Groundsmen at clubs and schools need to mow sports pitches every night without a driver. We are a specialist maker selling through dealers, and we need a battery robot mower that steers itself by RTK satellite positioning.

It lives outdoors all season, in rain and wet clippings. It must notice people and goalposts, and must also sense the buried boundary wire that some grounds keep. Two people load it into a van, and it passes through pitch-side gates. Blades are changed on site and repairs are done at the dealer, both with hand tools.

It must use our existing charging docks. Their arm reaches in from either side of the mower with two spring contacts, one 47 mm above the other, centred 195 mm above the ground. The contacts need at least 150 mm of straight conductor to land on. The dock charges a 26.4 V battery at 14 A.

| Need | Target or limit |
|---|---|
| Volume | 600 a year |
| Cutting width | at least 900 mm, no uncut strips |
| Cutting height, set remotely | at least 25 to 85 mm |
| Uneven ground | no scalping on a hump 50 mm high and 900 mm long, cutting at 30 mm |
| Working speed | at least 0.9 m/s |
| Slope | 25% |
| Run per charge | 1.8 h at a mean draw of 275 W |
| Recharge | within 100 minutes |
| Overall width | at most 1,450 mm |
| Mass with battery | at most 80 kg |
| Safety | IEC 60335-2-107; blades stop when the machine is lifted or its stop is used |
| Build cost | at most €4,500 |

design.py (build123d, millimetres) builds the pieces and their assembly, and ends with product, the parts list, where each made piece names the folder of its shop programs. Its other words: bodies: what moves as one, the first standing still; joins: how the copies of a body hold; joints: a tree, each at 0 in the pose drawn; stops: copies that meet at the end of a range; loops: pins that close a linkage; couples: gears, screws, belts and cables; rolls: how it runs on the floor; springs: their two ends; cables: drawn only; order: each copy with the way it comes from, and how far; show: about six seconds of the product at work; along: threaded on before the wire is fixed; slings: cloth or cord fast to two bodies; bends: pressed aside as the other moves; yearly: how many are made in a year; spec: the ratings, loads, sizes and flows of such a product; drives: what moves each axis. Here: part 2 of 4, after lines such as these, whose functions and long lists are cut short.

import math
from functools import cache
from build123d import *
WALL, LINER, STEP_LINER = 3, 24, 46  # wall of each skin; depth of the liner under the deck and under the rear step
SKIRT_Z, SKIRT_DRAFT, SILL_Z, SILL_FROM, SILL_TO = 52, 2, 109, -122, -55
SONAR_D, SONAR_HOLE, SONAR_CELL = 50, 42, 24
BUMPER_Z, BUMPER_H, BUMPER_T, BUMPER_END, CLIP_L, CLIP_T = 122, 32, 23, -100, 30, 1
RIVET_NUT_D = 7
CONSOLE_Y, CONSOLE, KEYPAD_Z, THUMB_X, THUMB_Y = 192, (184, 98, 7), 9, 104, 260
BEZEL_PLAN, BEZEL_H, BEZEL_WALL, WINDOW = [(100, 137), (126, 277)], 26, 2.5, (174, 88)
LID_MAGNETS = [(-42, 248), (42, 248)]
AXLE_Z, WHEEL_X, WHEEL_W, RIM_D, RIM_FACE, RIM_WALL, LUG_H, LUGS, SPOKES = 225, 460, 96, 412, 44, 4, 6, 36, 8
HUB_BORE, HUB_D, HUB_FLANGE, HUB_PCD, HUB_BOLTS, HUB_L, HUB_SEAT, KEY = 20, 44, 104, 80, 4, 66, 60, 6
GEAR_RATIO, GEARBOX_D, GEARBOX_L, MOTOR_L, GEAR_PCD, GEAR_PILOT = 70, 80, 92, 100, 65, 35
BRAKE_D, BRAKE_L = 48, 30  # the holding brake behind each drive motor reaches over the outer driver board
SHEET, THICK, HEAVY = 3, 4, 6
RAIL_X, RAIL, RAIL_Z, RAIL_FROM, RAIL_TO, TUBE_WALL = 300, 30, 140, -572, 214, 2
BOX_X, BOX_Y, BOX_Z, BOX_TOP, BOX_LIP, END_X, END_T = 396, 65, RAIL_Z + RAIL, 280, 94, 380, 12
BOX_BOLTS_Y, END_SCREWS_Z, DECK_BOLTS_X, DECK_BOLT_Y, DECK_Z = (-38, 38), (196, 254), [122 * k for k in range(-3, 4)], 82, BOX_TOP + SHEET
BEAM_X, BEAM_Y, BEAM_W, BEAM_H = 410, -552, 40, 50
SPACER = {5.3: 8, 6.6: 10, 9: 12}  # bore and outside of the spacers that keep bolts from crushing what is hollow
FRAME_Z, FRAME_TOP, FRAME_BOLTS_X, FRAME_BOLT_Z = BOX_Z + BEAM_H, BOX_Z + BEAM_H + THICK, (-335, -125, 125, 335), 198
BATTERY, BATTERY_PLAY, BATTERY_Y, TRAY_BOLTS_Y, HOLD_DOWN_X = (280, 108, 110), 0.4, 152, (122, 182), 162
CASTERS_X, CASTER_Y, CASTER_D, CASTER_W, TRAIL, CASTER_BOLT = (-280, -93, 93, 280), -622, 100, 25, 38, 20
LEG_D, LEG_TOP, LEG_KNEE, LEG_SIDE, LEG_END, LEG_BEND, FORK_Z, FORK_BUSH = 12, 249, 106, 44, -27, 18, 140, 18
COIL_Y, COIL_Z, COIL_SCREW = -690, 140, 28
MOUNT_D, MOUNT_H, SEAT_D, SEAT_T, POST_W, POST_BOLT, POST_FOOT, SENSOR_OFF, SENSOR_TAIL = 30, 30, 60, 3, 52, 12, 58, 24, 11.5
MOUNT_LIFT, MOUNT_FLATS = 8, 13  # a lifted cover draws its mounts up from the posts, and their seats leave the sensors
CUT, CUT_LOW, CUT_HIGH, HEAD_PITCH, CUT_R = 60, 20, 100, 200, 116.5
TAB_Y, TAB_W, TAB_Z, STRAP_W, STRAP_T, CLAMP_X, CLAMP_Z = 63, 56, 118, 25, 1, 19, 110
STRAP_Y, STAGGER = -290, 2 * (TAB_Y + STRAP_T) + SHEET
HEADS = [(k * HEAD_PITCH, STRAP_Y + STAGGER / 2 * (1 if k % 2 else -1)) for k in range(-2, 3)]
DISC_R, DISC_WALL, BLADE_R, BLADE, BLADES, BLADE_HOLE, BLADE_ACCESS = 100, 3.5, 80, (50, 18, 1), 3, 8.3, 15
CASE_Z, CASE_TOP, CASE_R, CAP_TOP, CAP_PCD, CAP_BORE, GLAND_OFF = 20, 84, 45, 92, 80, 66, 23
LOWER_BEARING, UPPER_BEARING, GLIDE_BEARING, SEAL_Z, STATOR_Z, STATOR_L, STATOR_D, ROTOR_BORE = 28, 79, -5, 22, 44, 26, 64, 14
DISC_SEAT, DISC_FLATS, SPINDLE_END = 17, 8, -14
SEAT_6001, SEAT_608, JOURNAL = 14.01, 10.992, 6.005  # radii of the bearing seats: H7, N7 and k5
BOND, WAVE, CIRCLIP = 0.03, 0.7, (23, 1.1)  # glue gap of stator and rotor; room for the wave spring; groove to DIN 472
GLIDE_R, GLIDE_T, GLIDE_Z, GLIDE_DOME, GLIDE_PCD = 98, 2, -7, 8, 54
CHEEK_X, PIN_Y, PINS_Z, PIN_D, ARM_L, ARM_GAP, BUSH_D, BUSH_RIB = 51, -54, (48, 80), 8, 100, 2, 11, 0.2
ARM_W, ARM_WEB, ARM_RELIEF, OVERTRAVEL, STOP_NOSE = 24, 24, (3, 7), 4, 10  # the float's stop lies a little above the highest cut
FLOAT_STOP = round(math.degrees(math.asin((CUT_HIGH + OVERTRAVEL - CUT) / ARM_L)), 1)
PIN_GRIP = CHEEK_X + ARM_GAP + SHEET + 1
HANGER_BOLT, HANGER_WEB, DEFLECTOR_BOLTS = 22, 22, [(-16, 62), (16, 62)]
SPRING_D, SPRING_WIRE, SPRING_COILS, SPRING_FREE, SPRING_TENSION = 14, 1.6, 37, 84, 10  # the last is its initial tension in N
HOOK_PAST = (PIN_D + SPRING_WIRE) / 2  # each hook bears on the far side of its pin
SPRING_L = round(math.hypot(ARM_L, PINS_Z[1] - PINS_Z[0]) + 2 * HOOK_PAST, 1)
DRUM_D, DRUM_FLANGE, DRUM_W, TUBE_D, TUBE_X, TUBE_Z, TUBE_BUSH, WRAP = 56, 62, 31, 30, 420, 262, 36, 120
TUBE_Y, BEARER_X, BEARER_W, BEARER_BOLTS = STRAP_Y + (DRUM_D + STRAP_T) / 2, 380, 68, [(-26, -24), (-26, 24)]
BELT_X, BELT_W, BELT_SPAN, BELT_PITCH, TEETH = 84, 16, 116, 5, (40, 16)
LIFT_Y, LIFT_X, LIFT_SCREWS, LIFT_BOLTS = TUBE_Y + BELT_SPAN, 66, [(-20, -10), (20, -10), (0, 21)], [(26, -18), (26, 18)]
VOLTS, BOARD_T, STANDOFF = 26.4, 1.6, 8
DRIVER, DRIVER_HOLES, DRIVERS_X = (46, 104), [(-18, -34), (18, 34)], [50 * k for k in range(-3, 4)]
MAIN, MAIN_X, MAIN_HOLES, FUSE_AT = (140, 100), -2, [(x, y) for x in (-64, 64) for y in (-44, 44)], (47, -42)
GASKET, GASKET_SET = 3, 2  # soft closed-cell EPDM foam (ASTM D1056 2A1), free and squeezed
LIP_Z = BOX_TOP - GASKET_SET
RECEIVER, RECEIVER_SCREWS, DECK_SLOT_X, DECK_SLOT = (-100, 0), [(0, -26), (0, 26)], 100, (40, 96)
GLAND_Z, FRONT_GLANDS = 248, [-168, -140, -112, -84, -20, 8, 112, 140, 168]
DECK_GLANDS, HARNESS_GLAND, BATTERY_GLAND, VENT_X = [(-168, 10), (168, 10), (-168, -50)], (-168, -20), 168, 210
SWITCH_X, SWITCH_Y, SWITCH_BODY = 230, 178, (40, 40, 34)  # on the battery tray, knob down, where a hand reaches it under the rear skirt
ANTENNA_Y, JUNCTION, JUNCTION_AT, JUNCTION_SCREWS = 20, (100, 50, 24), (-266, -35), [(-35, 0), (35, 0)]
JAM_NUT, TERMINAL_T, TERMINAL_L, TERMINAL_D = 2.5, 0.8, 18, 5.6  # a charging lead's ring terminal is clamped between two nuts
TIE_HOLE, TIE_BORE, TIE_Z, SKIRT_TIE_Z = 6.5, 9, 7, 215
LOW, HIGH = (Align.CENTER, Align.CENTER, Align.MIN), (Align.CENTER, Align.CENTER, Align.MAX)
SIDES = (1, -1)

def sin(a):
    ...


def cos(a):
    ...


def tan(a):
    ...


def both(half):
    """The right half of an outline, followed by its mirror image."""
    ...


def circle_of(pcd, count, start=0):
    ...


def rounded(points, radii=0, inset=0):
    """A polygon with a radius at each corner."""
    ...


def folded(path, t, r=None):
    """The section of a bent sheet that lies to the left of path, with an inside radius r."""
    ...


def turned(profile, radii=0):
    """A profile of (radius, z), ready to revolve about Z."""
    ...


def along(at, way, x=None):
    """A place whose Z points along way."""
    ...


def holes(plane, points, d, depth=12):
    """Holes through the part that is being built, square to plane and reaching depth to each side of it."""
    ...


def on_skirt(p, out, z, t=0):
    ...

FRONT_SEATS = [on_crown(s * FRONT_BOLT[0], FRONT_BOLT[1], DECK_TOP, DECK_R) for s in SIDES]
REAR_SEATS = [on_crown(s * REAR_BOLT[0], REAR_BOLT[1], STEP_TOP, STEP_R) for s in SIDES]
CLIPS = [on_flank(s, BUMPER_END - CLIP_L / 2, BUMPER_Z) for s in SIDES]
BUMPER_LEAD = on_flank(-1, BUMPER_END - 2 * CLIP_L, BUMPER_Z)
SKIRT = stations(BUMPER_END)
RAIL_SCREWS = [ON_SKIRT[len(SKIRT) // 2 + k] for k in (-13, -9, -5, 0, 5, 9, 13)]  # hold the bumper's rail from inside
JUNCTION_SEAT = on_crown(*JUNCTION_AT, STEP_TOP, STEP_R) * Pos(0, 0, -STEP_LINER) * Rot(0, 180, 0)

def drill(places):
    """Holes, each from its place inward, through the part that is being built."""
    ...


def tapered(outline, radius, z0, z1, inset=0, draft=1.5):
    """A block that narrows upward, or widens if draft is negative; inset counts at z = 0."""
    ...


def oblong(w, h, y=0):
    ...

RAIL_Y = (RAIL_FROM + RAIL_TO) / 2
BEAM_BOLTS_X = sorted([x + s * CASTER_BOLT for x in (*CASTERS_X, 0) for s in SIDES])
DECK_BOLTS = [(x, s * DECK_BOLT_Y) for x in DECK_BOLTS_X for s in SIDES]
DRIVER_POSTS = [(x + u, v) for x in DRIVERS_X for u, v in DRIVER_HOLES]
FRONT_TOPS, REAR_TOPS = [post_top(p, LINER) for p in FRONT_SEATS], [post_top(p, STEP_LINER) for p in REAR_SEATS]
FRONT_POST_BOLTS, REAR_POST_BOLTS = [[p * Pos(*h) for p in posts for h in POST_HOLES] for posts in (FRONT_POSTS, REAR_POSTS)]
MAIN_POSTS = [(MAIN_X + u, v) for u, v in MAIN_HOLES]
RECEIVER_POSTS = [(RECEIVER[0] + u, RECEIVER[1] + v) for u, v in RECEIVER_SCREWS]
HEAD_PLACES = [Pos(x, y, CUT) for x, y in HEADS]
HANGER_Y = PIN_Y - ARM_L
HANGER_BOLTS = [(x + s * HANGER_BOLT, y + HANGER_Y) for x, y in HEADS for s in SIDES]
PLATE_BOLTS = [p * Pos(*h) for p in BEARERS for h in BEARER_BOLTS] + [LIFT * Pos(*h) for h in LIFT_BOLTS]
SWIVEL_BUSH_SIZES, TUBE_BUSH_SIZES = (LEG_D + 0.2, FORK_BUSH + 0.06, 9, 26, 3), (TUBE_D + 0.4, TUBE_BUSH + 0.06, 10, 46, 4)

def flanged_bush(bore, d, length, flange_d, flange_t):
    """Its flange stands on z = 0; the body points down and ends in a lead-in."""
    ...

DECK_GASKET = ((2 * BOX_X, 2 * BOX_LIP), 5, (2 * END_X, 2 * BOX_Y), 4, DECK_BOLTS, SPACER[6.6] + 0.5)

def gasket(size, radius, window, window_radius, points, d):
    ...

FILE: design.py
def make_deck_gasket():
    return gasket(*DECK_GASKET)


def board(size, points, pegs=()):
    with BuildPart() as part:
        extrude(rounded(oblong(*size), 2), BOARD_T)
        holes(Plane.XY, points, 3.2)
        for peg in pegs:
            holes(Plane.XY, [peg], 2.4)
    return part.part


def make_main_board():
    return board(MAIN, MAIN_HOLES, [FUSE_AT])


def make_driver_board():
    return board(DRIVER, DRIVER_HOLES)


# ---- Drive wheel: Z points outward from the wheel's middle plane
RIM_BACK, RIM_DRAFT, RIM_EDGE = -WHEEL_W / 2 - RIM_WALL, 1, 1.5 * RIM_WALL
SPOKE_POCKET = [(80, -16), (176, -48), (176, 48), (80, 16)]


def rim_r(z):
    return RIM_D / 2 - (z + WHEEL_W / 2) * tan(RIM_DRAFT)


def rim_pockets(t):
    """The hollows between the spokes and round the hub, grown by t."""
    floor, top = RIM_WALL / 2 - t, RIM_FACE + 1
    pocket = tapered(SPOKE_POCKET, 9, floor, top, 3 - t, -4)
    middle = Solid.make_cone(55 + t + floor * tan(4), 55 + t + top * tan(4), top - floor, Plane.XY.offset(floor))
    pocket, middle = [p.fillet(2 + t, p.faces().sort_by(Axis.Z)[0].edges()) for p in (pocket, middle)]
    return [middle, *[pocket.rotate(Axis.Z, 360 * k / SPOKES) for k in range(SPOKES)]]


def rim_room(t):
    """The hollow behind the spokes, t under the outer faces."""
    with BuildPart() as part:
        revolve(turned([(0, RIM_BACK - 1), (rim_r(RIM_BACK - 1) - t, RIM_BACK - 1), (rim_r(RIM_FACE - t) - t, RIM_FACE - t), (0, RIM_FACE - t)]), Axis.Z)
        add(rim_pockets(t), mode=Mode.SUBTRACT)
        fillet(part.faces().sort_by(Axis.Z)[-1].edges(), RIM_EDGE - t)
    return part.part


def make_wheel_rim():
    edge = -WHEEL_W / 2
    with BuildPart() as part:
        revolve(turned([(0, RIM_BACK), (RIM_D / 2 + 6.1, RIM_BACK), (RIM_D / 2 + 6, edge), (RIM_D / 2, edge), (rim_r(RIM_FACE), RIM_FACE), (0, RIM_FACE)]), Axis.Z)
        add(rim_pockets(0), mode=Mode.SUBTRACT)
        fillet(part.faces().sort_by(Axis.Z)[-1].edges(), RIM_EDGE)
        add(rim_room(RIM_WALL), mode=Mode.SUBTRACT)
        with Locations((0, 0)):
            Cone(HUB_D / 2 + 0.2, HUB_D / 2 + 0.1, RIM_WALL, mode=Mode.SUBTRACT)
        holes(Plane.XY, circle_of(HUB_PCD, HUB_BOLTS, 45), 9)
    return part.part


def make_tyre():
    """Bonded to the rim over its whole width. Two staggered rows of bars grip the turf."""
    r, w = AXLE_Z - LUG_H, WHEEL_W / 2
    with BuildPart() as part:
        revolve(turned([(rim_r(-w) + 0.1, -w), (r - 2, -w), (r, 0), (r - 2, w), (rim_r(w) + 0.1, w)], [0, 4, 0, 4, 0]), Axis.Z)
        lug = Solid.make_loft([(Plane.YZ.offset(x) * rounded([(-b, 0), (b, 0), (b - 1, z), (1 - b, z)], [0, 0, 5, 5])).wire() for x, b, z in ((r - 4, 12, w - 4), (AXLE_Z, 9, w - 8))], ruled=True)
        add([lug.rotate(Axis.X, 180 * (k % 2)).rotate(Axis.Z, 180 * k / LUGS) for k in range(2 * LUGS)])
        Cylinder(AXLE_Z, 2 * WHEEL_W, rotation=(0, 0, 90 / LUGS), mode=Mode.INTERSECT)
    return part.part


HUB_PROFILE = [(HUB_BORE / 2 + 0.5, 0), (HUB_D / 2 - 0.5, 0), (HUB_D / 2, 0.5), (HUB_D / 2, HUB_SEAT - 10), (HUB_FLANGE / 2, HUB_SEAT - 10), (HUB_FLANGE / 2, HUB_SEAT),
               (HUB_D / 2, HUB_SEAT), (HUB_D / 2, HUB_L - 1), (HUB_D / 2 - 1, HUB_L), (HUB_BORE / 2, HUB_L), (HUB_BORE / 2, 0.5)]


def make_wheel_hub():
    with BuildPart() as part:
        revolve(turned(HUB_PROFILE), Axis.Z)
        Box(HUB_BORE / 2 + 2.8, KEY, HUB_L, align=(Align.MIN, Align.CENTER, Align.MIN), mode=Mode.SUBTRACT)  # keyway to DIN 6885
        holes(Plane.XY.offset(HUB_SEAT), circle_of(HUB_PCD, HUB_BOLTS, 45), 8)
    return part.part


# ---- Cutter head: the origin lies on the spindle, in the blades' plane
CAP_SCREWS = circle_of(CAP_PCD, 4, 45)
CASE_OUTSIDE = [(17.5, CASE_Z), (18, LOWER_BEARING + 4), (35.2, LOWER_BEARING + 4), (36.8, CASE_TOP - 7), (CASE_R, CASE_TOP - 7), (CASE_R, CASE_TOP)]
CASE_RADII = [0, 1, 1.5, 1]
CASE_INSIDE = [(CAP_BORE / 2 + 0.5, CASE_TOP), (CAP_BORE / 2, CASE_TOP - 1.2), (CAP_BORE / 2, STATOR_Z + STATOR_L + 2), (STATOR_D / 2 + BOND, STATOR_Z + STATOR_L + 1), (STATOR_D / 2 + BOND, STATOR_Z),
               (30.8, STATOR_Z), (30.8, LOWER_BEARING + 8), (14.4, LOWER_BEARING + 8), (SEAT_6001, LOWER_BEARING + 7.6), (SEAT_6001, LOWER_BEARING), (12, LOWER_BEARING), (12, SEAL_Z), (7, SEAL_Z), (7, CASE_Z)]


def make_motor_case():
    """Die-cast; the seats of seal, 6001 bearing, stator and cap are bored in one chucking."""
    with BuildPart() as part:
        revolve(turned(CASE_OUTSIDE + CASE_INSIDE, CASE_RADII + [0] * 16), Axis.Z)
        holes(Plane.XY.offset(CASE_TOP), CAP_SCREWS, 5, 8)
    return part.part


SPIGOT_Z, RING_Z, RING_W, RING_R = CASE_TOP - 8, CASE_TOP - 4, 2.7, CAP_BORE / 2 - 1.6
CAP_OUTSIDE = [(CAP_BORE / 2 - 0.55, SPIGOT_Z), (CAP_BORE / 2 - 0.05, SPIGOT_Z + 0.5), (CAP_BORE / 2 - 0.05, CASE_TOP), (CASE_R, CASE_TOP), (CASE_R, CAP_TOP - 0.5), (CASE_R - 0.5, CAP_TOP)]
CAP_INSIDE = [(0, UPPER_BEARING + 10), (11.5, UPPER_BEARING + 10), (11.5, UPPER_BEARING + 8 + WAVE), (SEAT_6001, UPPER_BEARING + 8 + WAVE), (SEAT_6001, SPIGOT_Z + 0.5), (14.5, SPIGOT_Z)]


def make_motor_cap():
    with BuildPart() as part:
        revolve(turned([*CAP_OUTSIDE, (0, CAP_TOP), *CAP_INSIDE]), Axis.Z)
        revolve(turned([(RING_R, RING_Z - RING_W / 2), (CASE_R, RING_Z - RING_W / 2), (CASE_R, RING_Z + RING_W / 2), (RING_R, RING_Z + RING_W / 2)]), Axis.Z, mode=Mode.SUBTRACT)
        holes(Plane.XY.offset(CAP_TOP), CAP_SCREWS, 5.5)
        holes(Plane.XY.offset(CAP_TOP), [(GLAND_OFF, 0)], 12, 20)  # M12 x 1.5 for the gland
    return part.part


SPINDLE = [(3.2, SPINDLE_END), (4, SPINDLE_END + 0.8), (4, GLIDE_BEARING + 7), (5, GLIDE_BEARING + 7), (5, DISC_SEAT), (5.6, DISC_SEAT), (JOURNAL, DISC_SEAT + 1), (JOURNAL, LOWER_BEARING + 8),
           (ROTOR_BORE / 2, LOWER_BEARING + 8), (ROTOR_BORE / 2, UPPER_BEARING - 0.4), (ROTOR_BORE / 2 - 0.4, UPPER_BEARING), (JOURNAL, UPPER_BEARING), (JOURNAL, UPPER_BEARING + 7.5), (5.5, UPPER_BEARING + 8)]


def make_spindle():
    """The nut draws the glide bearing against the steel shoulder, so the plastic disc carries no clamping force."""
    with BuildPart() as part:
        revolve(turned([(0, SPINDLE_END), *SPINDLE, (0, SPINDLE[-1][1])]), Axis.Z)
        with Locations(*[(s * (DISC_FLATS / 2 + 2), 0, DISC_SEAT - 2) for s in SIDES]):  # the flats drive the disc
            Box(4, 12, DISC_SEAT - 2 - (GLIDE_BEARING + 7), align=HIGH, mode=Mode.SUBTRACT)
    return part.part


BLADE_PIVOTS = circle_of(2 * BLADE_R, BLADES, 90)
DISC_LOW, DISC_TOP, DISC_NOSE = 1, DISC_SEAT - 2, GLIDE_BEARING + 7


def make_cutting_disc():
    under = DISC_TOP - DISC_WALL
    with BuildPart() as part:
        revolve(turned([(0, DISC_NOSE), (6.2, DISC_NOSE), (6.8, DISC_NOSE + 2), (8.6, under), (33, under), (48, DISC_LOW), (DISC_R, DISC_LOW), (DISC_R - 0.3, DISC_LOW + 6), (DISC_R - 3, DISC_LOW + 6),
                        (DISC_R - 3.5, DISC_LOW + DISC_WALL), (49.2, DISC_LOW + DISC_WALL), (34.2, DISC_TOP), (0, DISC_TOP)], [0, 0, 0, 1.5, 4, 8, 0, 1, 1, 1, 4, 8, 0]), Axis.Z)
        with BuildSketch():
            Circle(5.2)
            Rectangle(DISC_FLATS + 0.4, 12, mode=Mode.INTERSECT)
        extrude(amount=DISC_TOP, taper=0.55, mode=Mode.SUBTRACT)
        holes(Plane.XY, BLADE_PIVOTS, 5.3)
    return part.part


BLADE_TIP, BLADE_BEVEL, BLADE_LAND = CUT_R - BLADE_R, 25, 0.1


def make_blade():
    """Bevelled on both long edges, so that it cuts either way round."""
    w, t = BLADE[1] / 2, BLADE[2] / 2
    run = (2 * t - BLADE_LAND) / tan(BLADE_BEVEL)
    with BuildPart() as part:
        extrude(Plane.YZ.offset(BLADE_TIP) * rounded(both([(w, -t), (w, BLADE_LAND - t), (w - run, t)])), BLADE[0], dir=(-1, 0, 0))
        Hole(BLADE_HOLE / 2)
    return part.part


GLIDE_SCREWS = circle_of(GLIDE_PCD, 3, 30)
GLIDE_HUB_OUTSIDE = [(33, GLIDE_Z), (33, GLIDE_Z + 6.5), (32.5, GLIDE_Z + 7), (15, GLIDE_Z + 7), (15, GLIDE_BEARING + 10)]
GLIDE_HUB_INSIDE = [(11.4, GLIDE_BEARING + 10), (SEAT_608, GLIDE_BEARING + 9.6), (SEAT_608, GLIDE_BEARING), (9, GLIDE_BEARING), (9, GLIDE_Z)]


def make_glide_hub():
    with BuildPart() as part:
        revolve(turned(GLIDE_HUB_OUTSIDE + GLIDE_HUB_INSIDE), Axis.Z)
        with Locations((0, 0, GLIDE_BEARING + 7)):
            Cylinder(CIRCLIP[0] / 2, CIRCLIP[1], align=LOW, mode=Mode.SUBTRACT)
        holes(Plane.XY, GLIDE_SCREWS, 4)
    return part.part


GLIDE = [(3, GLIDE_Z - GLIDE_DOME - GLIDE_T), (9, GLIDE_Z - GLIDE_DOME - GLIDE_T), (19, GLIDE_Z - GLIDE_T), (GLIDE_R - 8, GLIDE_Z - GLIDE_T), (GLIDE_R, GLIDE_Z + 1)]


def make_glide_disc():
    """Turns freely under the blades; its dome meets the ground first."""
    with BuildPart() as part:
        revolve(Plane.XZ * folded(GLIDE, GLIDE_T, 4), Axis.Z)
        holes(Plane.XY.offset(GLIDE_Z), GLIDE_SCREWS, 4.5, 3)
        holes(Plane.XY.offset(GLIDE_Z), BLADE_PIVOTS, BLADE_ACCESS, 3)  # the blade screws come out through these
    return part.part


def make_head_bracket():
    top, low = CAP_TOP + SHEET, PINS_Z[0] - 12
    with BuildPart() as part:
        extrude(Plane.XZ * folded([(CHEEK_X, low), (CHEEK_X, top), (-CHEEK_X, top), (-CHEEK_X, low)], SHEET), 70, both=True)
        extrude(Plane.YZ * rounded([(PIN_Y - 12, low), (20, low), (38, top - 28), (38, top), (-38, top), (-38, top - 7.5), (PIN_Y - 12, top - 7.5)], [8, 6, 0, 0, 0, 0, 4]), 60, both=True, mode=Mode.INTERSECT)
        extrude(Plane.YZ * folded([(-TAB_Y, TAB_Z), (-TAB_Y, CAP_TOP), (TAB_Y, CAP_TOP), (TAB_Y, TAB_Z)], SHEET), TAB_W / 2, both=True)
        holes(Plane.XY.offset(top), CAP_SCREWS, 5.5)
        holes(Plane.XY.offset(top), [(GLAND_OFF, 0)], 19)
        holes(Plane.YZ, [(PIN_Y, z) for z in PINS_Z], PIN_D + 0.2, 60)
        holes(Plane.YZ, DEFLECTOR_BOLTS, 5.5, 60)
        holes(Plane.XZ, [(s * CLAMP_X, CLAMP_Z) for s in SIDES], 6.4, 70)
    return part.part


def make_hanger():
    """The fixed side of a head's parallelogram; the origin lies under its pins. A nose on each cheek stops the upper arm's web when the head is thrown up."""
    top, low = FRAME_Z - CUT, PINS_Z[0] - 12
    over_arm = lambda run, rise: (run * cos(FLOAT_STOP) - rise * sin(FLOAT_STOP), PINS_Z[1] + run * sin(FLOAT_STOP) + rise * cos(FLOAT_STOP))
    web, tip = ARM_W / 2, (ARM_L - ARM_WEB) / 2 + STOP_NOSE
    nose = [over_arm((12 + web * sin(FLOAT_STOP)) / cos(FLOAT_STOP), web), over_arm(tip, web), over_arm(tip, web + STOP_NOSE)]
    with BuildPart() as part:
        extrude(Plane.XY.offset(low) * folded([(-CHEEK_X, tip), (-CHEEK_X, -HANGER_WEB), (CHEEK_X, -HANGER_WEB), (CHEEK_X, tip)], SHEET), top - low - 20, dir=(0, 0, 1))
        extrude(Plane.YZ * rounded([(-30, low), (12, low), *nose, (2, top - 20), (-30, top - 20)], [0, 8, 5, 2, 4, 0, 0]), 60, both=True, mode=Mode.INTERSECT)
        extrude(Plane.YZ * folded([(14, top), (-HANGER_WEB, top), (-HANGER_WEB, top - 25)], SHEET), CHEEK_X - 13, both=True)
        holes(Plane.YZ, [(0, z) for z in PINS_Z], PIN_D + 0.2, 60)
        holes(Plane.XY.offset(top), [(s * HANGER_BOLT, 0) for s in SIDES], 8.7)
    return part.part


ARM_X = CHEEK_X + ARM_GAP + SHEET


def make_link_arm():
    """The web lies flush with the legs' edge, so that the cutting disc passes under it; a relief on each side frees its bends."""
    edge, (w, depth) = -ARM_W / 2, ARM_RELIEF
    with BuildPart() as part:
        with BuildSketch(Plane.YZ.offset(-ARM_X), Plane.YZ.offset(ARM_X - SHEET)):
            SlotCenterToCenter(ARM_L, ARM_W)
            with Locations((0, edge)):
                Rectangle(ARM_WEB + 2 * w, 2 * depth, mode=Mode.SUBTRACT)
            with Locations(*[(s * (ARM_WEB + w) / 2, edge + depth) for s in SIDES]):
                Circle(w / 2, mode=Mode.SUBTRACT)
        extrude(amount=SHEET)
        extrude(Plane.XZ * folded([(-ARM_X, 0), (-ARM_X, edge), (ARM_X, edge), (ARM_X, 0)], SHEET), ARM_WEB / 2, both=True)
        holes(Plane.YZ, [(s * ARM_L / 2, 0) for s in SIDES], BUSH_D, 60)
    return part.part


def make_arm_bush():
    """Six crush ribs keep it tight in the arm."""
    with BuildPart() as part:
        add(flanged_bush(PIN_D + 0.2, BUSH_D + 0.06, SHEET + 0.5, 16, ARM_GAP - 0.5))
        with PolarLocations(BUSH_D / 2 + BUSH_RIB - 0.6, 6):
            Cone(0.55, 0.6, SHEET - 0.2, align=HIGH)
    return part.part


PIN_GROOVE, PIN_HEAD, PIN_END = (7, 0.95), (13, 2.5), 2 * PIN_GRIP + 3.5  # groove for a DIN 6799 clip


def make_pivot_pin():
    r, (d, w), (head, h) = PIN_D / 2, PIN_GROOVE, PIN_HEAD
    with BuildPart() as part:
        revolve(turned([(0, -PIN_END), (r - 0.6, -PIN_END), (r, 0.6 - PIN_END), (r, -2 * PIN_GRIP - w), (d / 2, -2 * PIN_GRIP - w), (d / 2, -2 * PIN_GRIP), (r, -2 * PIN_GRIP), (r, 0),
                        (head / 2, 0), (head / 2, h - 0.5), (head / 2 - 0.5, h), (0, h)]), Axis.Z)
    return part.part


def make_relief_spring():
    """The hanger's upper pin and the head's lower pin pass through its hooks."""
    with BuildPart() as part:
        Cylinder(SPRING_D / 2, SPRING_L, align=LOW)
        Hole(SPRING_D / 2 - SPRING_WIRE)
        holes(Plane.XZ, [(0, HOOK_PAST), (0, SPRING_L - HOOK_PAST)], PIN_D)
    return part.part


def make_strap_clamp():
    with BuildPart() as part:
        extrude(rounded(oblong(TAB_W, 16), 3), SHEET)
        holes(Plane.XY, [(s * CLAMP_X, 0) for s in SIDES], 5.5)
    return part.part


def make_deflector():
    """Fends things off the blades of an outer head."""
    x, t, wing, arm = CUT_R + 14, SHEET, 64, 40
    with BuildPart() as part:
        extrude(Plane.XZ * folded([(CHEEK_X, 71), (CHEEK_X, arm), (x - t, arm), (x - t, 10)], t), 24, both=True)
        tip = (x - wing * sin(35), 36 + wing * cos(35))
        extrude(folded([(tip[0], -tip[1]), (x, -36), (x, 36), tip], t), 20)
        holes(Plane.YZ.offset(CHEEK_X), DEFLECTOR_BOLTS, 5.5)
    return part.part


# ---- Height setting
CROSS_SCREWS_X = [x for x, y in HEADS] + [BELT_X + 19]


def make_height_tube():
    with BuildPart() as part:
        Cylinder(TUBE_D / 2, 2 * TUBE_X, rotation=(0, 90, 0))
        Cylinder(TUBE_D / 2 - TUBE_WALL, 2 * TUBE_X, rotation=(0, 90, 0), mode=Mode.SUBTRACT)
        holes(Plane.XY, [(x, 0) for x in CROSS_SCREWS_X], 5.2, 20)
    return part.part


def cross_hole(z):
    """For the screw that pins a drum or pulley to the tube: clear on the +X side, tapped M5 on the other."""
    drill([(along((DRUM_D / 2, 0, z), (1, 0, 0)), 5.2, DRUM_D / 2), (along((0, 0, z), (1, 0, 0)), 5, DRUM_D / 2 + 1)])


def make_strap_drum():
    w = STRAP_W / 2 + 0.5
    with BuildPart() as part:
        Cylinder(DRUM_FLANGE / 2, DRUM_W)
        Hole(TUBE_D / 2 + 0.1)
        chamfer(part.edges().filter_by(GeomType.CIRCLE), 0.5)
        revolve(turned([(DRUM_D / 2, -w), (DRUM_FLANGE, -w), (DRUM_FLANGE, w), (DRUM_D / 2, w)]), Axis.Z, mode=Mode.SUBTRACT)
        cross_hole(0)
    return part.part


def make_tube_bush():
    return flanged_bush(*TUBE_BUSH_SIZES)


def make_tube_bearer():
    z = TUBE_Z - FRAME_TOP
    with BuildPart() as part:
        extrude(Plane.XZ * folded([(-40, 0), (0, 0), (0, z + 28)], THICK), BEARER_W / 2, both=True)
        extrude(Plane.YZ * rounded(oblong(BEARER_W, z + 28, z / 2 + 14), [0, 24, 24, 0]), 50, both=True, mode=Mode.INTERSECT)
        holes(Plane.YZ, [(0, z)], TUBE_BUSH, 5)
        holes(Plane.XY, BEARER_BOLTS, 6.6)
    return part.part


def make_lift_bracket():
    z = TUBE_Z - FRAME_TOP
    with BuildPart() as part:
        extrude(Plane.XZ * folded([(0, z + 31), (0, 0), (39, 0)], SHEET), 31, both=True)
        holes(Plane.YZ, [(0, z)], 14, 4)
        holes(Plane.YZ, [(y, z + v) for y, v in LIFT_SCREWS], 5.5, 4)
        with BuildSketch(), Locations(*LIFT_BOLTS):  # slots to tension the belt
            SlotCenterToCenter(8, 6.6, rotation=90)
        extrude(amount=SHEET, mode=Mode.SUBTRACT)
    return part.part


# ---- Bought parts, drawn to their catalogue sizes
FLATS = {5: 8, 6: 10, 8: 13, 12: 18}


def hexagon(flats, height, z=0):
    """A hexagon with chamfered corners, added to the part that is being built."""
    r, c = flats / 2, flats * 0.06
    body = Solid.extrude(Face(Wire.make_polygon([(*p, z) for p in circle_of(flats / cos(30), 6)])), (0, 0, height))
    add(body & Solid.revolve(turned([(0, z), (r, z), (r + 2 * c, z + 1.5 * c), (r + 2 * c, z + height - 1.5 * c), (r, z + height), (0, z + height)]).face(), 360, Axis.Z))


def shank(d, length):
    revolve(turned([(0, -length), (d / 2 - 0.5, -length), (d / 2, 0.5 - length), (d / 2, 0), (0, 0)]), Axis.Z)


def socket(flats, top, depth):
    extrude(Face(Wire.make_polygon([(*p, top) for p in circle_of(flats / cos(30), 6)])), depth, dir=(0, 0, -1), mode=Mode.SUBTRACT)


@cache
def hex_bolt(d, length):
    with BuildPart() as part:
        hexagon(FLATS[d], {5: 3.5, 6: 4, 8: 5.3}[d])
        shank(d, length)
    return part.part


@cache
def cap_screw(d, length):
    head, key = {3: (5.5, 2.5), 5: (8.5, 4), 6: (10, 5)}[d]
    with BuildPart() as part:
        Cylinder(head / 2, d, align=LOW)
        shank(d, length)
        socket(key, d, 0.55 * d)
    return part.part


@cache
def button_screw(d, length):
    head, h, key = {4: (7.6, 2.2, 2.5), 5: (9.5, 2.75, 3)}[d]
    with BuildPart() as part:
        revolve(turned([(0, 0), (head / 2, 0), (head / 2, 0.15 * h), (0.4 * head, 0.6 * h), (0.2 * head, h), (0, h)]), Axis.Z)
        shank(d, length)
        socket(key, h, 0.6 * h)
    return part.part


def set_screw(d, length):
    with BuildPart() as part:
        shank(d, length)
        socket(d / 2, 0, d / 2)
    return part.part


@cache
def nut(d, height, flats=None, crown=0):
    """A plain or thin nut; crown is the height of a nylon insert."""
    flats = flats or FLATS[d]
    with BuildPart() as part:
        hexagon(flats, height)
        if crown:
            with Locations((0, 0, height)):
                Cone(0.47 * flats, 0.4 * flats, crown, align=LOW)
        Hole(d / 2)
    return part.part


def lock_nut(d):
    return nut(d, {5: 4.7, 6: 5.2, 8: 6.8, 12: 10.8}[d], crown=0.3 * d)


def dome_nut():
    with BuildPart() as part:
        hexagon(FLATS[LEG_D], 10.8)
        revolve(turned([(0, 10.8), (8.5, 10.8), (8.5, 22.5), (0, 22.5)], [0, 0, 8.3, 0]), Axis.Z)
        Cylinder(LEG_D / 2, 16, align=LOW, mode=Mode.SUBTRACT)
    return part.part


@cache
def ring(bore, d, height):
    """A washer, a seal or a bearing's ring, standing on z = 0."""
    with BuildPart() as part:
        Cylinder(d / 2, height, align=LOW)
        Hole(bore / 2)
    return part.part


def revolved(profile, radii=0):
    with BuildPart() as part:
        revolve(turned(profile, radii), Axis.Z)
    return part.part


def spacer(bore, length):
    with BuildPart() as part:
        Cylinder(SPACER[bore] / 2, length, align=HIGH)
        Hole(bore / 2)
    return part.part


def mount_spacer():
    with BuildPart() as part:
        hexagon(MOUNT_FLATS, THICK + MOUNT_LIFT)
        Hole(8.4 / 2)
    return part.part


def lip_seal(bore, seat, height):
    d = seat + 0.2  # its rubber jacket is oversize
    return revolved([(bore / 2, 0), (d / 2, 0), (d / 2, height), (d / 2 - 1.5, height), (d / 2 - 1.5, 1.5), (bore / 2 + 1.5, 1.5), (bore / 2 + 1.5, height - 1), (bore / 2, height - 1)])


def clinch_nut(d, hole, body, height):
    return revolved([(d / 2, -0.9), (hole / 2, -0.9), (hole / 2, 0), (body / 2, 0), (body / 2, height), (d / 2, height)])


def rivet_nut():
    # The bulb that setting raises behind the skin is left out
    return revolved([(2.5, -11), (RIVET_NUT_D / 2, -11), (RIVET_NUT_D / 2, -0.3), (2.5, -0.3)])


def gland(d, flats, height, bore):
    with BuildPart() as part:
        hexagon(flats, 3.5)
        revolve(turned([(0, -8), (d / 2, -8), (d / 2, 5.5), (flats / 2 + 0.8, 5.5), (flats / 2 + 0.8, height - 5), (d / 2, height), (0, height)]), Axis.Z)
        Hole(bore / 2)
    return part.part


def cable_lug():
    with BuildPart() as part:
        extrude(rounded([(0, -5), (9, -2), (9, 2), (0, 5)]), TERMINAL_T)
        Cylinder(5, TERMINAL_T, align=LOW)
        Hole(5.3 / 2)
        with Locations(along((TERMINAL_L, 0, TERMINAL_D / 2), RIGHT)):
            Cylinder(TERMINAL_D / 2, TERMINAL_L - 8, align=LOW)
            Cylinder(2, 6, align=LOW, mode=Mode.SUBTRACT)
    return part.part


def cable_tie():
    """Two barbed wings hold its foot in the liner; the strap is drawn closed, and cut off at its lock."""
    neck, behind = 2.8, -WALL - 0.2
    with BuildPart() as part:
        Box(12, 8, 2, align=LOW)
        extrude(Plane.XZ * rounded(both([(neck, 1), (neck, -1), (1, -1), (1, -8), (1.5, -8), (neck - 0.8, -1.5), (neck, -1.5), (neck, behind), (neck + 0.8, behind), (1.4, -11)])), 1.5, both=True)
        with Locations(along((0, 0, TIE_Z), LEFT)):
            Cylinder(TIE_BORE / 2 + 1.2, 4.6)
            Cylinder(TIE_BORE / 2, 12, mode=Mode.SUBTRACT)
    return part.part


def e_clip():
    with BuildPart() as part:
        add(ring(7, 14, 0.9))
        extrude(rounded([(0, -2.9), (8, -3.7), (8, 3.7), (0, 2.9)]), 0.9, mode=Mode.SUBTRACT)
    return part.part


def circlip():
    with BuildPart() as part:
        add(ring(18, CIRCLIP[0], 1))
        Box(CIRCLIP[0], 4, 4, align=(Align.MIN, Align.CENTER, Align.CENTER), mode=Mode.SUBTRACT)
    return part.part


def vent():
    with BuildPart() as part:
        hexagon(17, 6)
        shank(12, 9)
        Cylinder(3.5, 9, align=HIGH, mode=Mode.SUBTRACT)
    return part.part


def o_ring():
    with BuildPart() as part:
        Torus(RING_R + 0.8, 1)
    return part.part


def blade_screw():
    with BuildPart() as part:
        revolve(turned([(0, 0), (4, 0), (4, 1.7), (7, 1.7), (7, 3), (5.5, 4.2), (0, 4.2)]), Axis.Z)
        shank(5, 10.5)
        socket(4, 4.2, 2.2)
    return part.part


def cutter_stator():
    return revolved([(20, -5), (29.5, -5), (29.5, 0), (STATOR_D / 2, 0), (STATOR_D / 2, STATOR_L), (29.5, STATOR_L), (29.5, STATOR_L + 4), (20, STATOR_L + 4), (20, STATOR_L), (18, STATOR_L), (18, 0), (20, 0)])


def gearbox():
    """Z points outward from the face that bears on the end plate."""
    r = GEARBOX_D / 2
    with BuildPart() as part:
        revolve(turned([(5.2, -GEARBOX_L), (r, -GEARBOX_L), (r, 0), (GEAR_PILOT / 2 - 0.02, 0), (GEAR_PILOT / 2 - 0.02, 4), (12.55, 4), (12.55, -30), (r - 8, -30), (r - 8, 8 - GEARBOX_L), (5.2, 8 - GEARBOX_L)]), Axis.Z)
        holes(Plane.XY, circle_of(GEAR_PCD, 4, 45), 6)
    return part.part


HUB_FROM = WHEEL_X - RIM_WALL / 2 - HUB_SEAT - END_X
SHAFT_END, KEY_Z, KEY_L = HUB_FROM + HUB_L - 1, HUB_FROM + 40, 36


def key(width=KEY):
    with BuildPart() as part:
        with BuildSketch():
            SlotOverall(KEY_L, width)
        extrude(amount=KEY)
    return part.part


KEY_SEAT = along((HUB_BORE / 2 - 3.5, 0, KEY_Z), (1, 0, 0), (0, 0, 1))


def gearbox_output():
    """The three planet carriers and the output shaft."""
    r = HUB_BORE / 2 - 0.01
    with BuildPart() as part:
        revolve(turned([(0, 24 - GEARBOX_L), (5.5, 24 - GEARBOX_L), (5.5, 9 - GEARBOX_L), (31, 9 - GEARBOX_L), (31, -30.1), (12.5, -30.1), (12.5, HUB_FROM), (r, HUB_FROM), (r, SHAFT_END - 1), (r - 1, SHAFT_END),
                        (4, SHAFT_END), (4, SHAFT_END - 19), (0, SHAFT_END - 19)]), Axis.Z)
        add(key(KEY - 0.03).moved(KEY_SEAT), mode=Mode.SUBTRACT)  # keyway P9
    return part.part


def drive_motor():
    z0, z1 = -GEARBOX_L - MOTOR_L, -GEARBOX_L
    end = z0 - BRAKE_L  # the rotor's shaft runs on into the brake
    return revolved([(0, end), (BRAKE_D / 2, end), (BRAKE_D / 2, z0), (38, z0), (38, z1), (5.05, z1), (5.05, z1 - 12), (20.5, z1 - 12), (20.5, z0 + 24), (5.05, z0 + 24), (5.05, end + 10), (0, end + 10)], [0, 2, 0, 4] + [0] * 8)


def drive_rotor():
    z0, z1 = -GEARBOX_L - MOTOR_L, -GEARBOX_L
    return revolved([(0, z0 - BRAKE_L + 10.1), (5, z0 - BRAKE_L + 10.1), (5, z0 + 26), (20, z0 + 26), (20, z1 - 14), (5, z1 - 14), (5, z1 + 23), (0, z1 + 23)])


def caster_tyre():
    r, w = CASTER_D / 2, CASTER_W / 2
    return revolved([(r - 9, -w), (r, -w), (r, w), (r - 9, w)], [0, 7, 7, 0])


def caster_wheel():
    r, w = CASTER_D / 2 - 9, CASTER_W / 2
    return revolved([(9.05, -w), (20, -w), (22, -5), (r - 5, -5), (r - 3, -w), (r, -w), (r, w), (r - 3, w), (r - 5, 5), (22, 5), (20, w), (9.05, w)])


def caster_sleeve():
    """The bearing's inner sleeve with its two thread guards."""
    w = CASTER_W / 2 + 0.2
    return revolved([(6.05, -15), (12, -15), (21, -w - 1), (21, -w), (9, -w), (9, w), (21, w), (21, w + 1), (12, 15), (6.05, 15)])


def shaft_collar():
    with BuildPart() as part:
        add(ring(LEG_D + 0.04, 22, 12))
        drill([(along((0, -11, 6), (0, -1, 0)), 6, 11)])
    return part.part


def rubber_mount():
    r = MOUNT_D / 2
    return revolved([(4, 0), (r, 0), (r, 5), (r - 4, MOUNT_H / 2), (r, MOUNT_H - 5), (r, MOUNT_H), (4, MOUNT_H), (4, MOUNT_H - 12), (0, MOUNT_H - 12), (0, 12), (4, 12)], [0, 0, 3, 12, 3] + [0] * 6)


def block(size, radius):
    """A rounded case standing on z = 0."""
    with BuildPart() as part:
        Box(*size, align=LOW)
        fillet(part.edges().filter_by(Axis.Z), radius)
        chamfer(part.faces().sort_by(Axis.Z)[-1].edges(), min(radius / 2, size[2] / 4))
    return part.part


def spindle_bearing(outer):
    """Bearing 6001: the row of balls is drawn as a ridge on the inner ring."""
    if outer:
        return revolved([(8.8, 0), (14, 0), (14, 8), (8.8, 8), (8.8, 6), (12.4, 6), (12.4, 2), (8.8, 2)])
    return revolved([(6, 0), (8.55, 0), (8.55, 2.02), (12.38, 2.02), (12.38, 5.98), (8.55, 5.98), (8.55, 8), (6, 8)])


def battery():
    with BuildPart() as part:
        Box(*BATTERY, align=LOW)
        fillet(part.edges(), 6)
    return part.part


def junction_box():
    with BuildPart() as part:
        add(block(JUNCTION, 5))
        holes(Plane.XY, JUNCTION_SCREWS, 5.5, JUNCTION[2])
    return part.part


def wire_coil():
    with BuildPart() as part:
        add(block((76, 44, 22), 8))
        holes(Plane.XY, [(s * COIL_SCREW, 0) for s in SIDES], 5, 10)
    return part.part


def receiver():
    with BuildPart() as part:
        add(block((46, 62, BOARD_T), 2))
        add(block((40, 38, 12), 2))
        holes(Plane.XY, RECEIVER_SCREWS, 3.2)
    return part.part


def antenna():
    return revolved([(0, -12), (6, -12), (6, 0), (32, 0), (31, 21), (0, 22)], [0, 0, 0, 0, 10, 0])


def main_switch():
    with BuildPart() as part:
        Box(*SWITCH_BODY, align=HIGH)
        Cylinder(11, 12, align=LOW)
        with Locations((0, 0, 12)):
            Box(7, 20, 14, align=LOW)
    return part.part


def lift_motor():
    """A worm gearmotor. Z is its output; the motor hangs down along -Y."""
    with BuildPart() as part:
        add(block((60, 58, 34), 8).rotate(Axis.X, 180))
        with Locations(along((11, -28, -18), (0, -1, 0))):
            Cylinder(17.5, 72, align=LOW)
        holes(Plane.XY, LIFT_SCREWS, 5, 10)
        holes(Plane.XY, [(0, 0)], 10.1, 24)
    return part.part


def lift_shaft():
    with BuildPart() as part:
        revolve(turned([(0, -23.9), (5, -23.9), (5, 40), (0, 40)]), Axis.Z)
        with Locations((0, 6, 25)):
            Box(12, 4, 30, mode=Mode.SUBTRACT)
    return part.part


def pulley_r(teeth):
    return teeth * BELT_PITCH / (2 * math.pi) - 0.42


def pulley(teeth, bore, hub, hub_l):
    """A T5 pulley, with the belt's middle at z = 0."""
    r, w = pulley_r(teeth), BELT_W / 2 + 2
    with BuildPart() as part:
        with BuildSketch():
            Circle(r)
            with PolarLocations(r, teeth):
                Polygon((-1.2, -0.9), (0.5, -1.5), (0.5, 1.5), (-1.2, 0.9), align=None, mode=Mode.SUBTRACT)
        extrude(amount=w, both=True)
        with Locations((0, 0, w)):
            Cylinder(hub / 2, hub_l, align=LOW)
        Hole(bore / 2)
    return part.part


def tube_pulley():
    with BuildPart() as part:
        add(pulley(TEETH[0], TUBE_D + 0.2, DRUM_D, 18))
        cross_hole(CROSS_SCREWS_X[-1] - BELT_X)
    return part.part


def motor_pulley():
    with BuildPart() as part:
        add(pulley(TEETH[1], 10.03, 22, 11))
        with Locations((0, 0, -BELT_W / 2 - 1.5), (0, 0, BELT_W / 2 + 1.5)):
            add(ring(14, 30, 1).moved(Pos(0, 0, -0.5)))
        drill([(along((0, 11, 16), (0, 1, 0)), 5, 11)])
    return part.part

def belt():
    with BuildPart() as part:
        with BuildSketch():
            for t, mode in ((1.2, Mode.ADD), (0, Mode.SUBTRACT)):
                a, b = [pulley_r(n) + t for n in TEETH]
                c = (a - b) / BELT_SPAN
                s = math.sqrt(1 - c * c)
                with BuildLine():
                    big = ThreePointArc((a * c, a * s), (-a, 0), (a * c, -a * s))
                    small = ThreePointArc((BELT_SPAN + b * c, -b * s), (BELT_SPAN + b, 0), (BELT_SPAN + b * c, b * s))
                    Line(big @ 1, small @ 0)
                    Line(small @ 1, big @ 0)
                make_face(mode=mode)
        extrude(amount=BELT_W / 2, both=True)
    return part.part


def lift_strap():
    """Wound on its drum and wrapped round the clamp bar, where it is drawn through to level the head. The origin lies on the tube's axis."""
    r, drop = DRUM_D / 2, TUBE_Z - CUT - CLAMP_Z
    with BuildPart() as part:
        with BuildSketch(Plane.YZ):
            Circle(r + STRAP_T)
            with Locations((-r, 0)):
                Rectangle(STRAP_T, drop, align=(Align.MAX, Align.MAX))
            with Locations((STRAP_Y - TUBE_Y, -drop)):
                RectangleRounded(SHEET + 2 * STRAP_T, 16 + 2 * STRAP_T, STRAP_T)
                Rectangle(SHEET, 16, mode=Mode.SUBTRACT)
            Circle(r, mode=Mode.SUBTRACT)
        extrude(amount=STRAP_W / 2, both=True)
        drill([(Rot(90 - WRAP, 0, 0) * Pos(0, 0, r + STRAP_T), 5.2, 3)])
    return part.part


def bumper():
    """A hollow switch strip that follows the skirt."""
    line = [on_skirt(p, out, BUMPER_Z) for p, out in SKIRT]
    path, h = Edge.make_spline(line), BUMPER_H / 2
    start = Plane(path @ 0, x_dir=(path % 0).cross(Vector(0, 0, 1)), z_dir=-(path % 0))
    lean = h * tan(SKIRT_DRAFT)
    with BuildPart() as part:
        with BuildSketch(start):
            add(rounded([(lean, -h), (BUMPER_T + lean, -h), (BUMPER_T - lean, h), (-lean, h)], [0, 12.5, 12.5, 0]))
            add(rounded([(6, 5 - h), (BUMPER_T - 4, 5 - h), (BUMPER_T - 4, h - 5), (6, h - 5)], [2, 8, 8, 2]), mode=Mode.SUBTRACT)
        sweep(path=path, is_frenet=False)
        drill([(p * Pos(0, 0, BUMPER_T), SPACER[5.3], BUMPER_T + 1) for p in CLIPS])
        drill([(p * Pos(0, 0, 6), 4, 7) for p in RAIL_SCREWS])
        drill([(BUMPER_LEAD * Pos(0, 0, 6), 7, 9)])
    return part.part


def sonar():
    r = SONAR_CELL / 2
    return revolved([(0, -20), (r, -20), (r, -3), (r - 2, -3), (r - 2, -8), (5, -8), (5, -4), (0, -4)])


DISPLAY, DISPLAY_Y = (62, 38, 0.6), -8


def keypad():
    """A membrane keypad: ten numbers, three menu keys, four arrows, yes, no and start. Two posts hold the lid's sensors under the bezel."""
    keys = [(x, y) for x in (50, 63, 76) for y in (-26, -12, 2)] + [(63, 16), (-20, 26), (0, 26), (20, 26), (-62, -12), (-62, 12), (-51, 0), (-73, 0), (-50, 28), (-72, 28), (-72, -30)]
    with BuildPart() as part:
        add(block(CONSOLE, 2))
        extrude(rounded(oblong(*WINDOW), 10), KEYPAD_Z)
        with Locations(*[(x, y, KEYPAD_Z) for x, y in keys]):
            Cylinder(5, 0.6, align=LOW)
        for x, y in LID_MAGNETS:
            with Locations((x, y - CONSOLE_Y, 0)):
                Box(22, 10, BEZEL_H - BEZEL_WALL - 0.5, align=LOW)
                Box(22, 20, 5, align=LOW)
    return part.part


def thumb_screw():
    with BuildPart() as part:
        revolve(turned([(0, 0), (4.5, 0), (4.5, 6), (7, 6), (7, 10), (0, 10)]), Axis.Z)
        shank(5, 35)
        with Locations((0, 0, 10)):
            Box(16, 1.2, 3, mode=Mode.SUBTRACT)
    return part.part


def stud_magnet(head):
    """A magnet on an M5 stud."""
    with BuildPart() as part:
        add(head)
        shank(5, 9)
    return part.part


# ---- Where each copy stands. A place's Z is the way that the piece comes from, unless the order says otherwise.
UP, DOWN, LEFT, RIGHT, BACK, AHEAD = (0, 0, 1), (0, 0, -1), (1, 0, 0), (-1, 0, 0), (0, 1, 0), (0, -1, 0)
FLIP = Rot(180, 0, 0)


def under(places, grip):
    """Nuts on the far side of what the bolts at these places pass through."""
    return [p * Pos(0, 0, -grip) * FLIP for p in places]


def lifted(places, z):
    return [p * Pos(0, 0, z) for p in places]


def each(bases, *places):
    return [base * p for base in bases for p in places]


def level(points, z):
    return [Pos(x, y, z) for x, y in points]


GEARS = [along((s * END_X, 0, AXLE_Z), (s, 0, 0), (0, s, 0)) for s in SIDES]
WHEELS = lifted(GEARS, WHEEL_X - END_X)
CASTERS = level([(x, CASTER_Y) for x in CASTERS_X], 0)
CASTER_AXLE = along((0, TRAIL, CASTER_D / 2), LEFT)
OUTER_HEADS = [HEAD_PLACES[0] * Rot(0, 0, 180), HEAD_PLACES[-1]]
TABS = [p * Rot(0, 0, 180 * (p.position.Y > STRAP_Y)) * along((0, TAB_Y + STRAP_T, CLAMP_Z), BACK, LEFT) for p in HEAD_PLACES]
PINS = [(y, z) for y in (HANGER_Y, PIN_Y) for z in PINS_Z]
BLADE_PLACES = [Pos(x, y) * Rot(0, 0, math.degrees(math.atan2(y, x))) for x, y in BLADE_PIVOTS]
SPRING_WAY = (Vector(0, *PINS[2]) - Vector(0, *PINS[1])).normalized()
SPRING_ENDS = [Vector(0, *PINS[1]) - SPRING_WAY * HOOK_PAST, Vector(0, *PINS[2]) + SPRING_WAY * HOOK_PAST]
TUBE = Pos(0, TUBE_Y, TUBE_Z) * Rot(90 - WRAP, 0, 0)
LIFT_AXIS = along((LIFT_X, LIFT_Y, TUBE_Z), LEFT, BACK)
SEATS, TOPS = FRONT_SEATS + REAR_SEATS, FRONT_TOPS + REAR_TOPS
SENSORS = [p * Pos(0, s * SENSOR_OFF, 0) for p, s in zip(TOPS, (-1, -1, 1, 1))]
RAIL_BOLTS = level([(s * RAIL_X, y) for y in BOX_BOLTS_Y + TRAY_BOLTS_Y for s in SIDES], BOX_Z + SHEET)
BEAM_BOLTS = [Pos(x, BEAM_Y, FRAME_TOP + (SHEET if abs(x) == CASTER_BOLT else HEAVY)) for x in BEAM_BOLTS_X if abs(x) != RAIL_X]
CORNER_BOLTS = level([(s * RAIL_X, BEAM_Y) for s in SIDES], FRAME_TOP + HEAVY)
FLANGE_BOLTS = [along((x, -BOX_Y - THICK, FRAME_BOLT_Z), AHEAD) for x in FRAME_BOLTS_X]
BRACKET_BOLTS = lifted(PLATE_BOLTS[:4] + FRONT_POST_BOLTS, THICK) + lifted(PLATE_BOLTS[4:], SHEET)
STRAP_BOLTS = level([(s * HOLD_DOWN_X, BATTERY_Y) for s in SIDES], BOX_Z + SHEET + 2)
CLAMP_BOLTS = each(TABS, *[Pos(s * CLAMP_X, 0, SHEET) for s in SIDES])
DEFLECTOR_SCREWS = each(OUTER_HEADS, *[along((CHEEK_X - SHEET, y, z), RIGHT) for y, z in DEFLECTOR_BOLTS])
WALL_GLANDS = [along((x, -BOX_Y, GLAND_Z), AHEAD) for x in FRONT_GLANDS] + level(DECK_GLANDS, DECK_Z)
BIG_GLANDS = [along((BATTERY_GLAND, BOX_Y, GLAND_Z), BACK), Pos(*HARNESS_GLAND, DECK_Z)]
VENT = along((VENT_X, BOX_Y, GLAND_Z), BACK)
SWITCH = along((SWITCH_X, SWITCH_Y, BOX_Z + SHEET), DOWN, LEFT)
BOARD_POSTS = level(DRIVER_POSTS, BOX_Z) + level(MAIN_POSTS + RECEIVER_POSTS, BOX_TOP)
HOOD_Z = DECK_Z + GASKET_SET
JUNCTION_BOX = JUNCTION_SEAT * Pos(0, 0, 0.08)  # its flat back lies on the liner's curve by its edges

PLACES = {
    "Drive housing": [Pos(0, 0, BOX_Z)],
    "Rail": [Pos(s * RAIL_X, RAIL_Y, RAIL_Z) for s in SIDES],
    "Front beam": [Location((0, BEAM_Y, BOX_Z), (0, 0, 90))],
    "Frame plate": [Pos(0, 0, FRAME_Z)],
    "Deck": [Pos(0, 0, BOX_TOP)],
    "Battery tray": [Pos(0, BATTERY_Y, BOX_Z)],
    "Rail bolt": RAIL_BOLTS,
    "Rail spacer": under(RAIL_BOLTS, SHEET + RAIL),
    "Rail nut": under(RAIL_BOLTS, SHEET + RAIL),
    "Flange bolt": FLANGE_BOLTS,
    "Flange nut": under(FLANGE_BOLTS, THICK + SHEET),
    "Beam bolt": BEAM_BOLTS,
    "Corner bolt": CORNER_BOLTS,
    "Beam spacer": [Pos(x, BEAM_Y, BOX_Z) * FLIP for x in BEAM_BOLTS_X],
    "Corner spacer": under(CORNER_BOLTS, FRAME_TOP + HEAVY - RAIL_Z),
    "Beam nut": [Pos(p.position.X, BEAM_Y, BOX_Z) * FLIP for p in BEAM_BOLTS] + under(CORNER_BOLTS, FRAME_TOP + HEAVY - RAIL_Z),
    "Housing press nut": under(level(DECK_BOLTS, LIP_Z), SHEET),
    "Deck gasket": [Pos(0, 0, LIP_Z)],
    "Deck spacer": level(DECK_BOLTS, BOX_TOP),
    "Deck bolt": level(DECK_BOLTS, DECK_Z),
    "End plate": GEARS,
    "End plate screw": [along((x * (END_X + END_T / 2), y * BOX_Y, z), (0, y, 0)) for y in SIDES for x in SIDES for z in END_SCREWS_Z],
    "Drive motor": GEARS,
    "Drive rotor": GEARS,
    "Gearbox": GEARS,
    "Gearbox output": GEARS,
    "Gearbox screw": each(GEARS, *level(circle_of(GEAR_PCD, 4, 45), END_T)),
    "Wheel shaft seal": lifted(GEARS, END_T - 7),
    "Wheel key": each(GEARS, KEY_SEAT),
    "Wheel hub": lifted(GEARS, HUB_FROM),
    "Hub washer": lifted(GEARS, HUB_FROM + HUB_L),
    "Hub bolt": lifted(GEARS, HUB_FROM + HUB_L + 2.5),
    "Wheel rim": WHEELS,
    "Tyre": WHEELS,
    "Wheel washer": each(WHEELS, *level(circle_of(HUB_PCD, HUB_BOLTS, 45), RIM_WALL / 2)),
    "Wheel bolt": each(WHEELS, *level(circle_of(HUB_PCD, HUB_BOLTS, 45), RIM_WALL / 2 + 1.6)),
    "Caster bracket": CASTERS,
    "Swivel bush": each(CASTERS, Pos(0, 0, FRAME_TOP + HEAVY), Pos(0, 0, FORK_Z) * FLIP),
    "Caster leg": CASTERS,
    "Leg collar": lifted(CASTERS, FORK_Z - 15),
    "Collar screw": each(CASTERS, along((0, -LEG_D / 2 - 6, FORK_Z - 9), AHEAD)),
    "Leg nut": lifted(CASTERS, FRAME_TOP + HEAVY + 3.3),
    "Axle nut": each(CASTERS, CASTER_AXLE * Pos(0, 0, 21) * FLIP),
    "Caster tyre": each(CASTERS, CASTER_AXLE),
    "Caster wheel": each(CASTERS, CASTER_AXLE),
    "Caster sleeve": each(CASTERS, CASTER_AXLE),
    "Dome nut": each(CASTERS, CASTER_AXLE * Pos(0, 0, -15) * FLIP),
    "Coil bracket": [Pos()],
    "Wire coil": [along((0, COIL_Y, COIL_Z), AHEAD, LEFT)],
    "Coil screw": [along((s * COIL_SCREW, COIL_Y + SHEET, COIL_Z), BACK) for s in SIDES],
    "Motor case": HEAD_PLACES,
    "Spindle seal": lifted(HEAD_PLACES, SEAL_Z),
    "Cutter stator": lifted(HEAD_PLACES, STATOR_Z),
    "Cutter rotor": lifted(HEAD_PLACES, STATOR_Z),
    "Spindle": HEAD_PLACES,
    "Spindle bearing inner": each(HEAD_PLACES, Pos(0, 0, LOWER_BEARING), Pos(0, 0, UPPER_BEARING)),
    "Spindle bearing outer": each(HEAD_PLACES, Pos(0, 0, LOWER_BEARING), Pos(0, 0, UPPER_BEARING)),
    "Wave spring": lifted(HEAD_PLACES, UPPER_BEARING + 8),
    "Motor cap": HEAD_PLACES,
    "Cap seal": lifted(HEAD_PLACES, RING_Z),
    "Head bracket": HEAD_PLACES,
    "Cap screw": each(HEAD_PLACES, *level(CAP_SCREWS, CAP_TOP + SHEET)),
    "Head gland": each(HEAD_PLACES, Pos(GLAND_OFF, 0, CAP_TOP)),
    "Disc washer": each(HEAD_PLACES, Pos(0, 0, DISC_SEAT) * FLIP),
    "Cutting disc": HEAD_PLACES,
    "Blade": each(HEAD_PLACES, *BLADE_PLACES),
    "Blade screw": each(HEAD_PLACES, *[p * Pos(0, 0, DISC_LOW) * FLIP for p in BLADE_PLACES]),
    "Blade nut": each(HEAD_PLACES, *lifted(BLADE_PLACES, DISC_LOW + DISC_WALL)),
    "Glide hub": HEAD_PLACES,
    "Glide bearing inner": lifted(HEAD_PLACES, GLIDE_BEARING),
    "Glide bearing outer": lifted(HEAD_PLACES, GLIDE_BEARING),
    "Glide circlip": lifted(HEAD_PLACES, GLIDE_BEARING + 7),
    "Spindle nut": each(HEAD_PLACES, Pos(0, 0, GLIDE_BEARING) * FLIP),
    "Glide disc": HEAD_PLACES,
    "Glide screw": each(HEAD_PLACES, *under(level(GLIDE_SCREWS, GLIDE_Z), GLIDE_T)),
    "Deflector": OUTER_HEADS,
    "Deflector bolt": DEFLECTOR_SCREWS,
    "Deflector nut": under(DEFLECTOR_SCREWS, 2 * SHEET),
    "Hanger": each(HEAD_PLACES, Pos(0, HANGER_Y, 0)),
    "Hanger bolt": level(HANGER_BOLTS, FRAME_TOP),
    "Hanger press nut": under(level(HANGER_BOLTS, FRAME_TOP), THICK + SHEET),
    "Link arm": each(HEAD_PLACES, Pos(0, PIN_Y - ARM_L / 2, PINS_Z[0]), Pos(0, PIN_Y - ARM_L / 2, PINS_Z[1]) * FLIP),
    "Arm bush": each(HEAD_PLACES, *[along((s * (CHEEK_X + ARM_GAP), y, z), (-s, 0, 0)) for z in PINS_Z for s in SIDES for y in (HANGER_Y, PIN_Y)]),
    "Pivot pin": each(HEAD_PLACES, *[along((-PIN_GRIP, y, z), RIGHT) for y, z in PINS]),
    "Pin clip": each(HEAD_PLACES, *[along((PIN_GRIP, y, z), LEFT, BACK) for y, z in PINS]),
    "Relief spring": each(HEAD_PLACES, along(SPRING_ENDS[0], SPRING_WAY, Vector(LEFT).cross(SPRING_WAY))),
    "Lift strap": [Pos(x, TUBE_Y, TUBE_Z) for x, y in HEADS],
    "Strap clamp": TABS,
    "Clamp bolt": CLAMP_BOLTS,
    "Clamp press nut": under(CLAMP_BOLTS, 2 * SHEET + STRAP_T),
    "Height tube": [TUBE],
    "Strap drum": [TUBE * along((x, 0, 0), LEFT, UP) for x, y in HEADS],
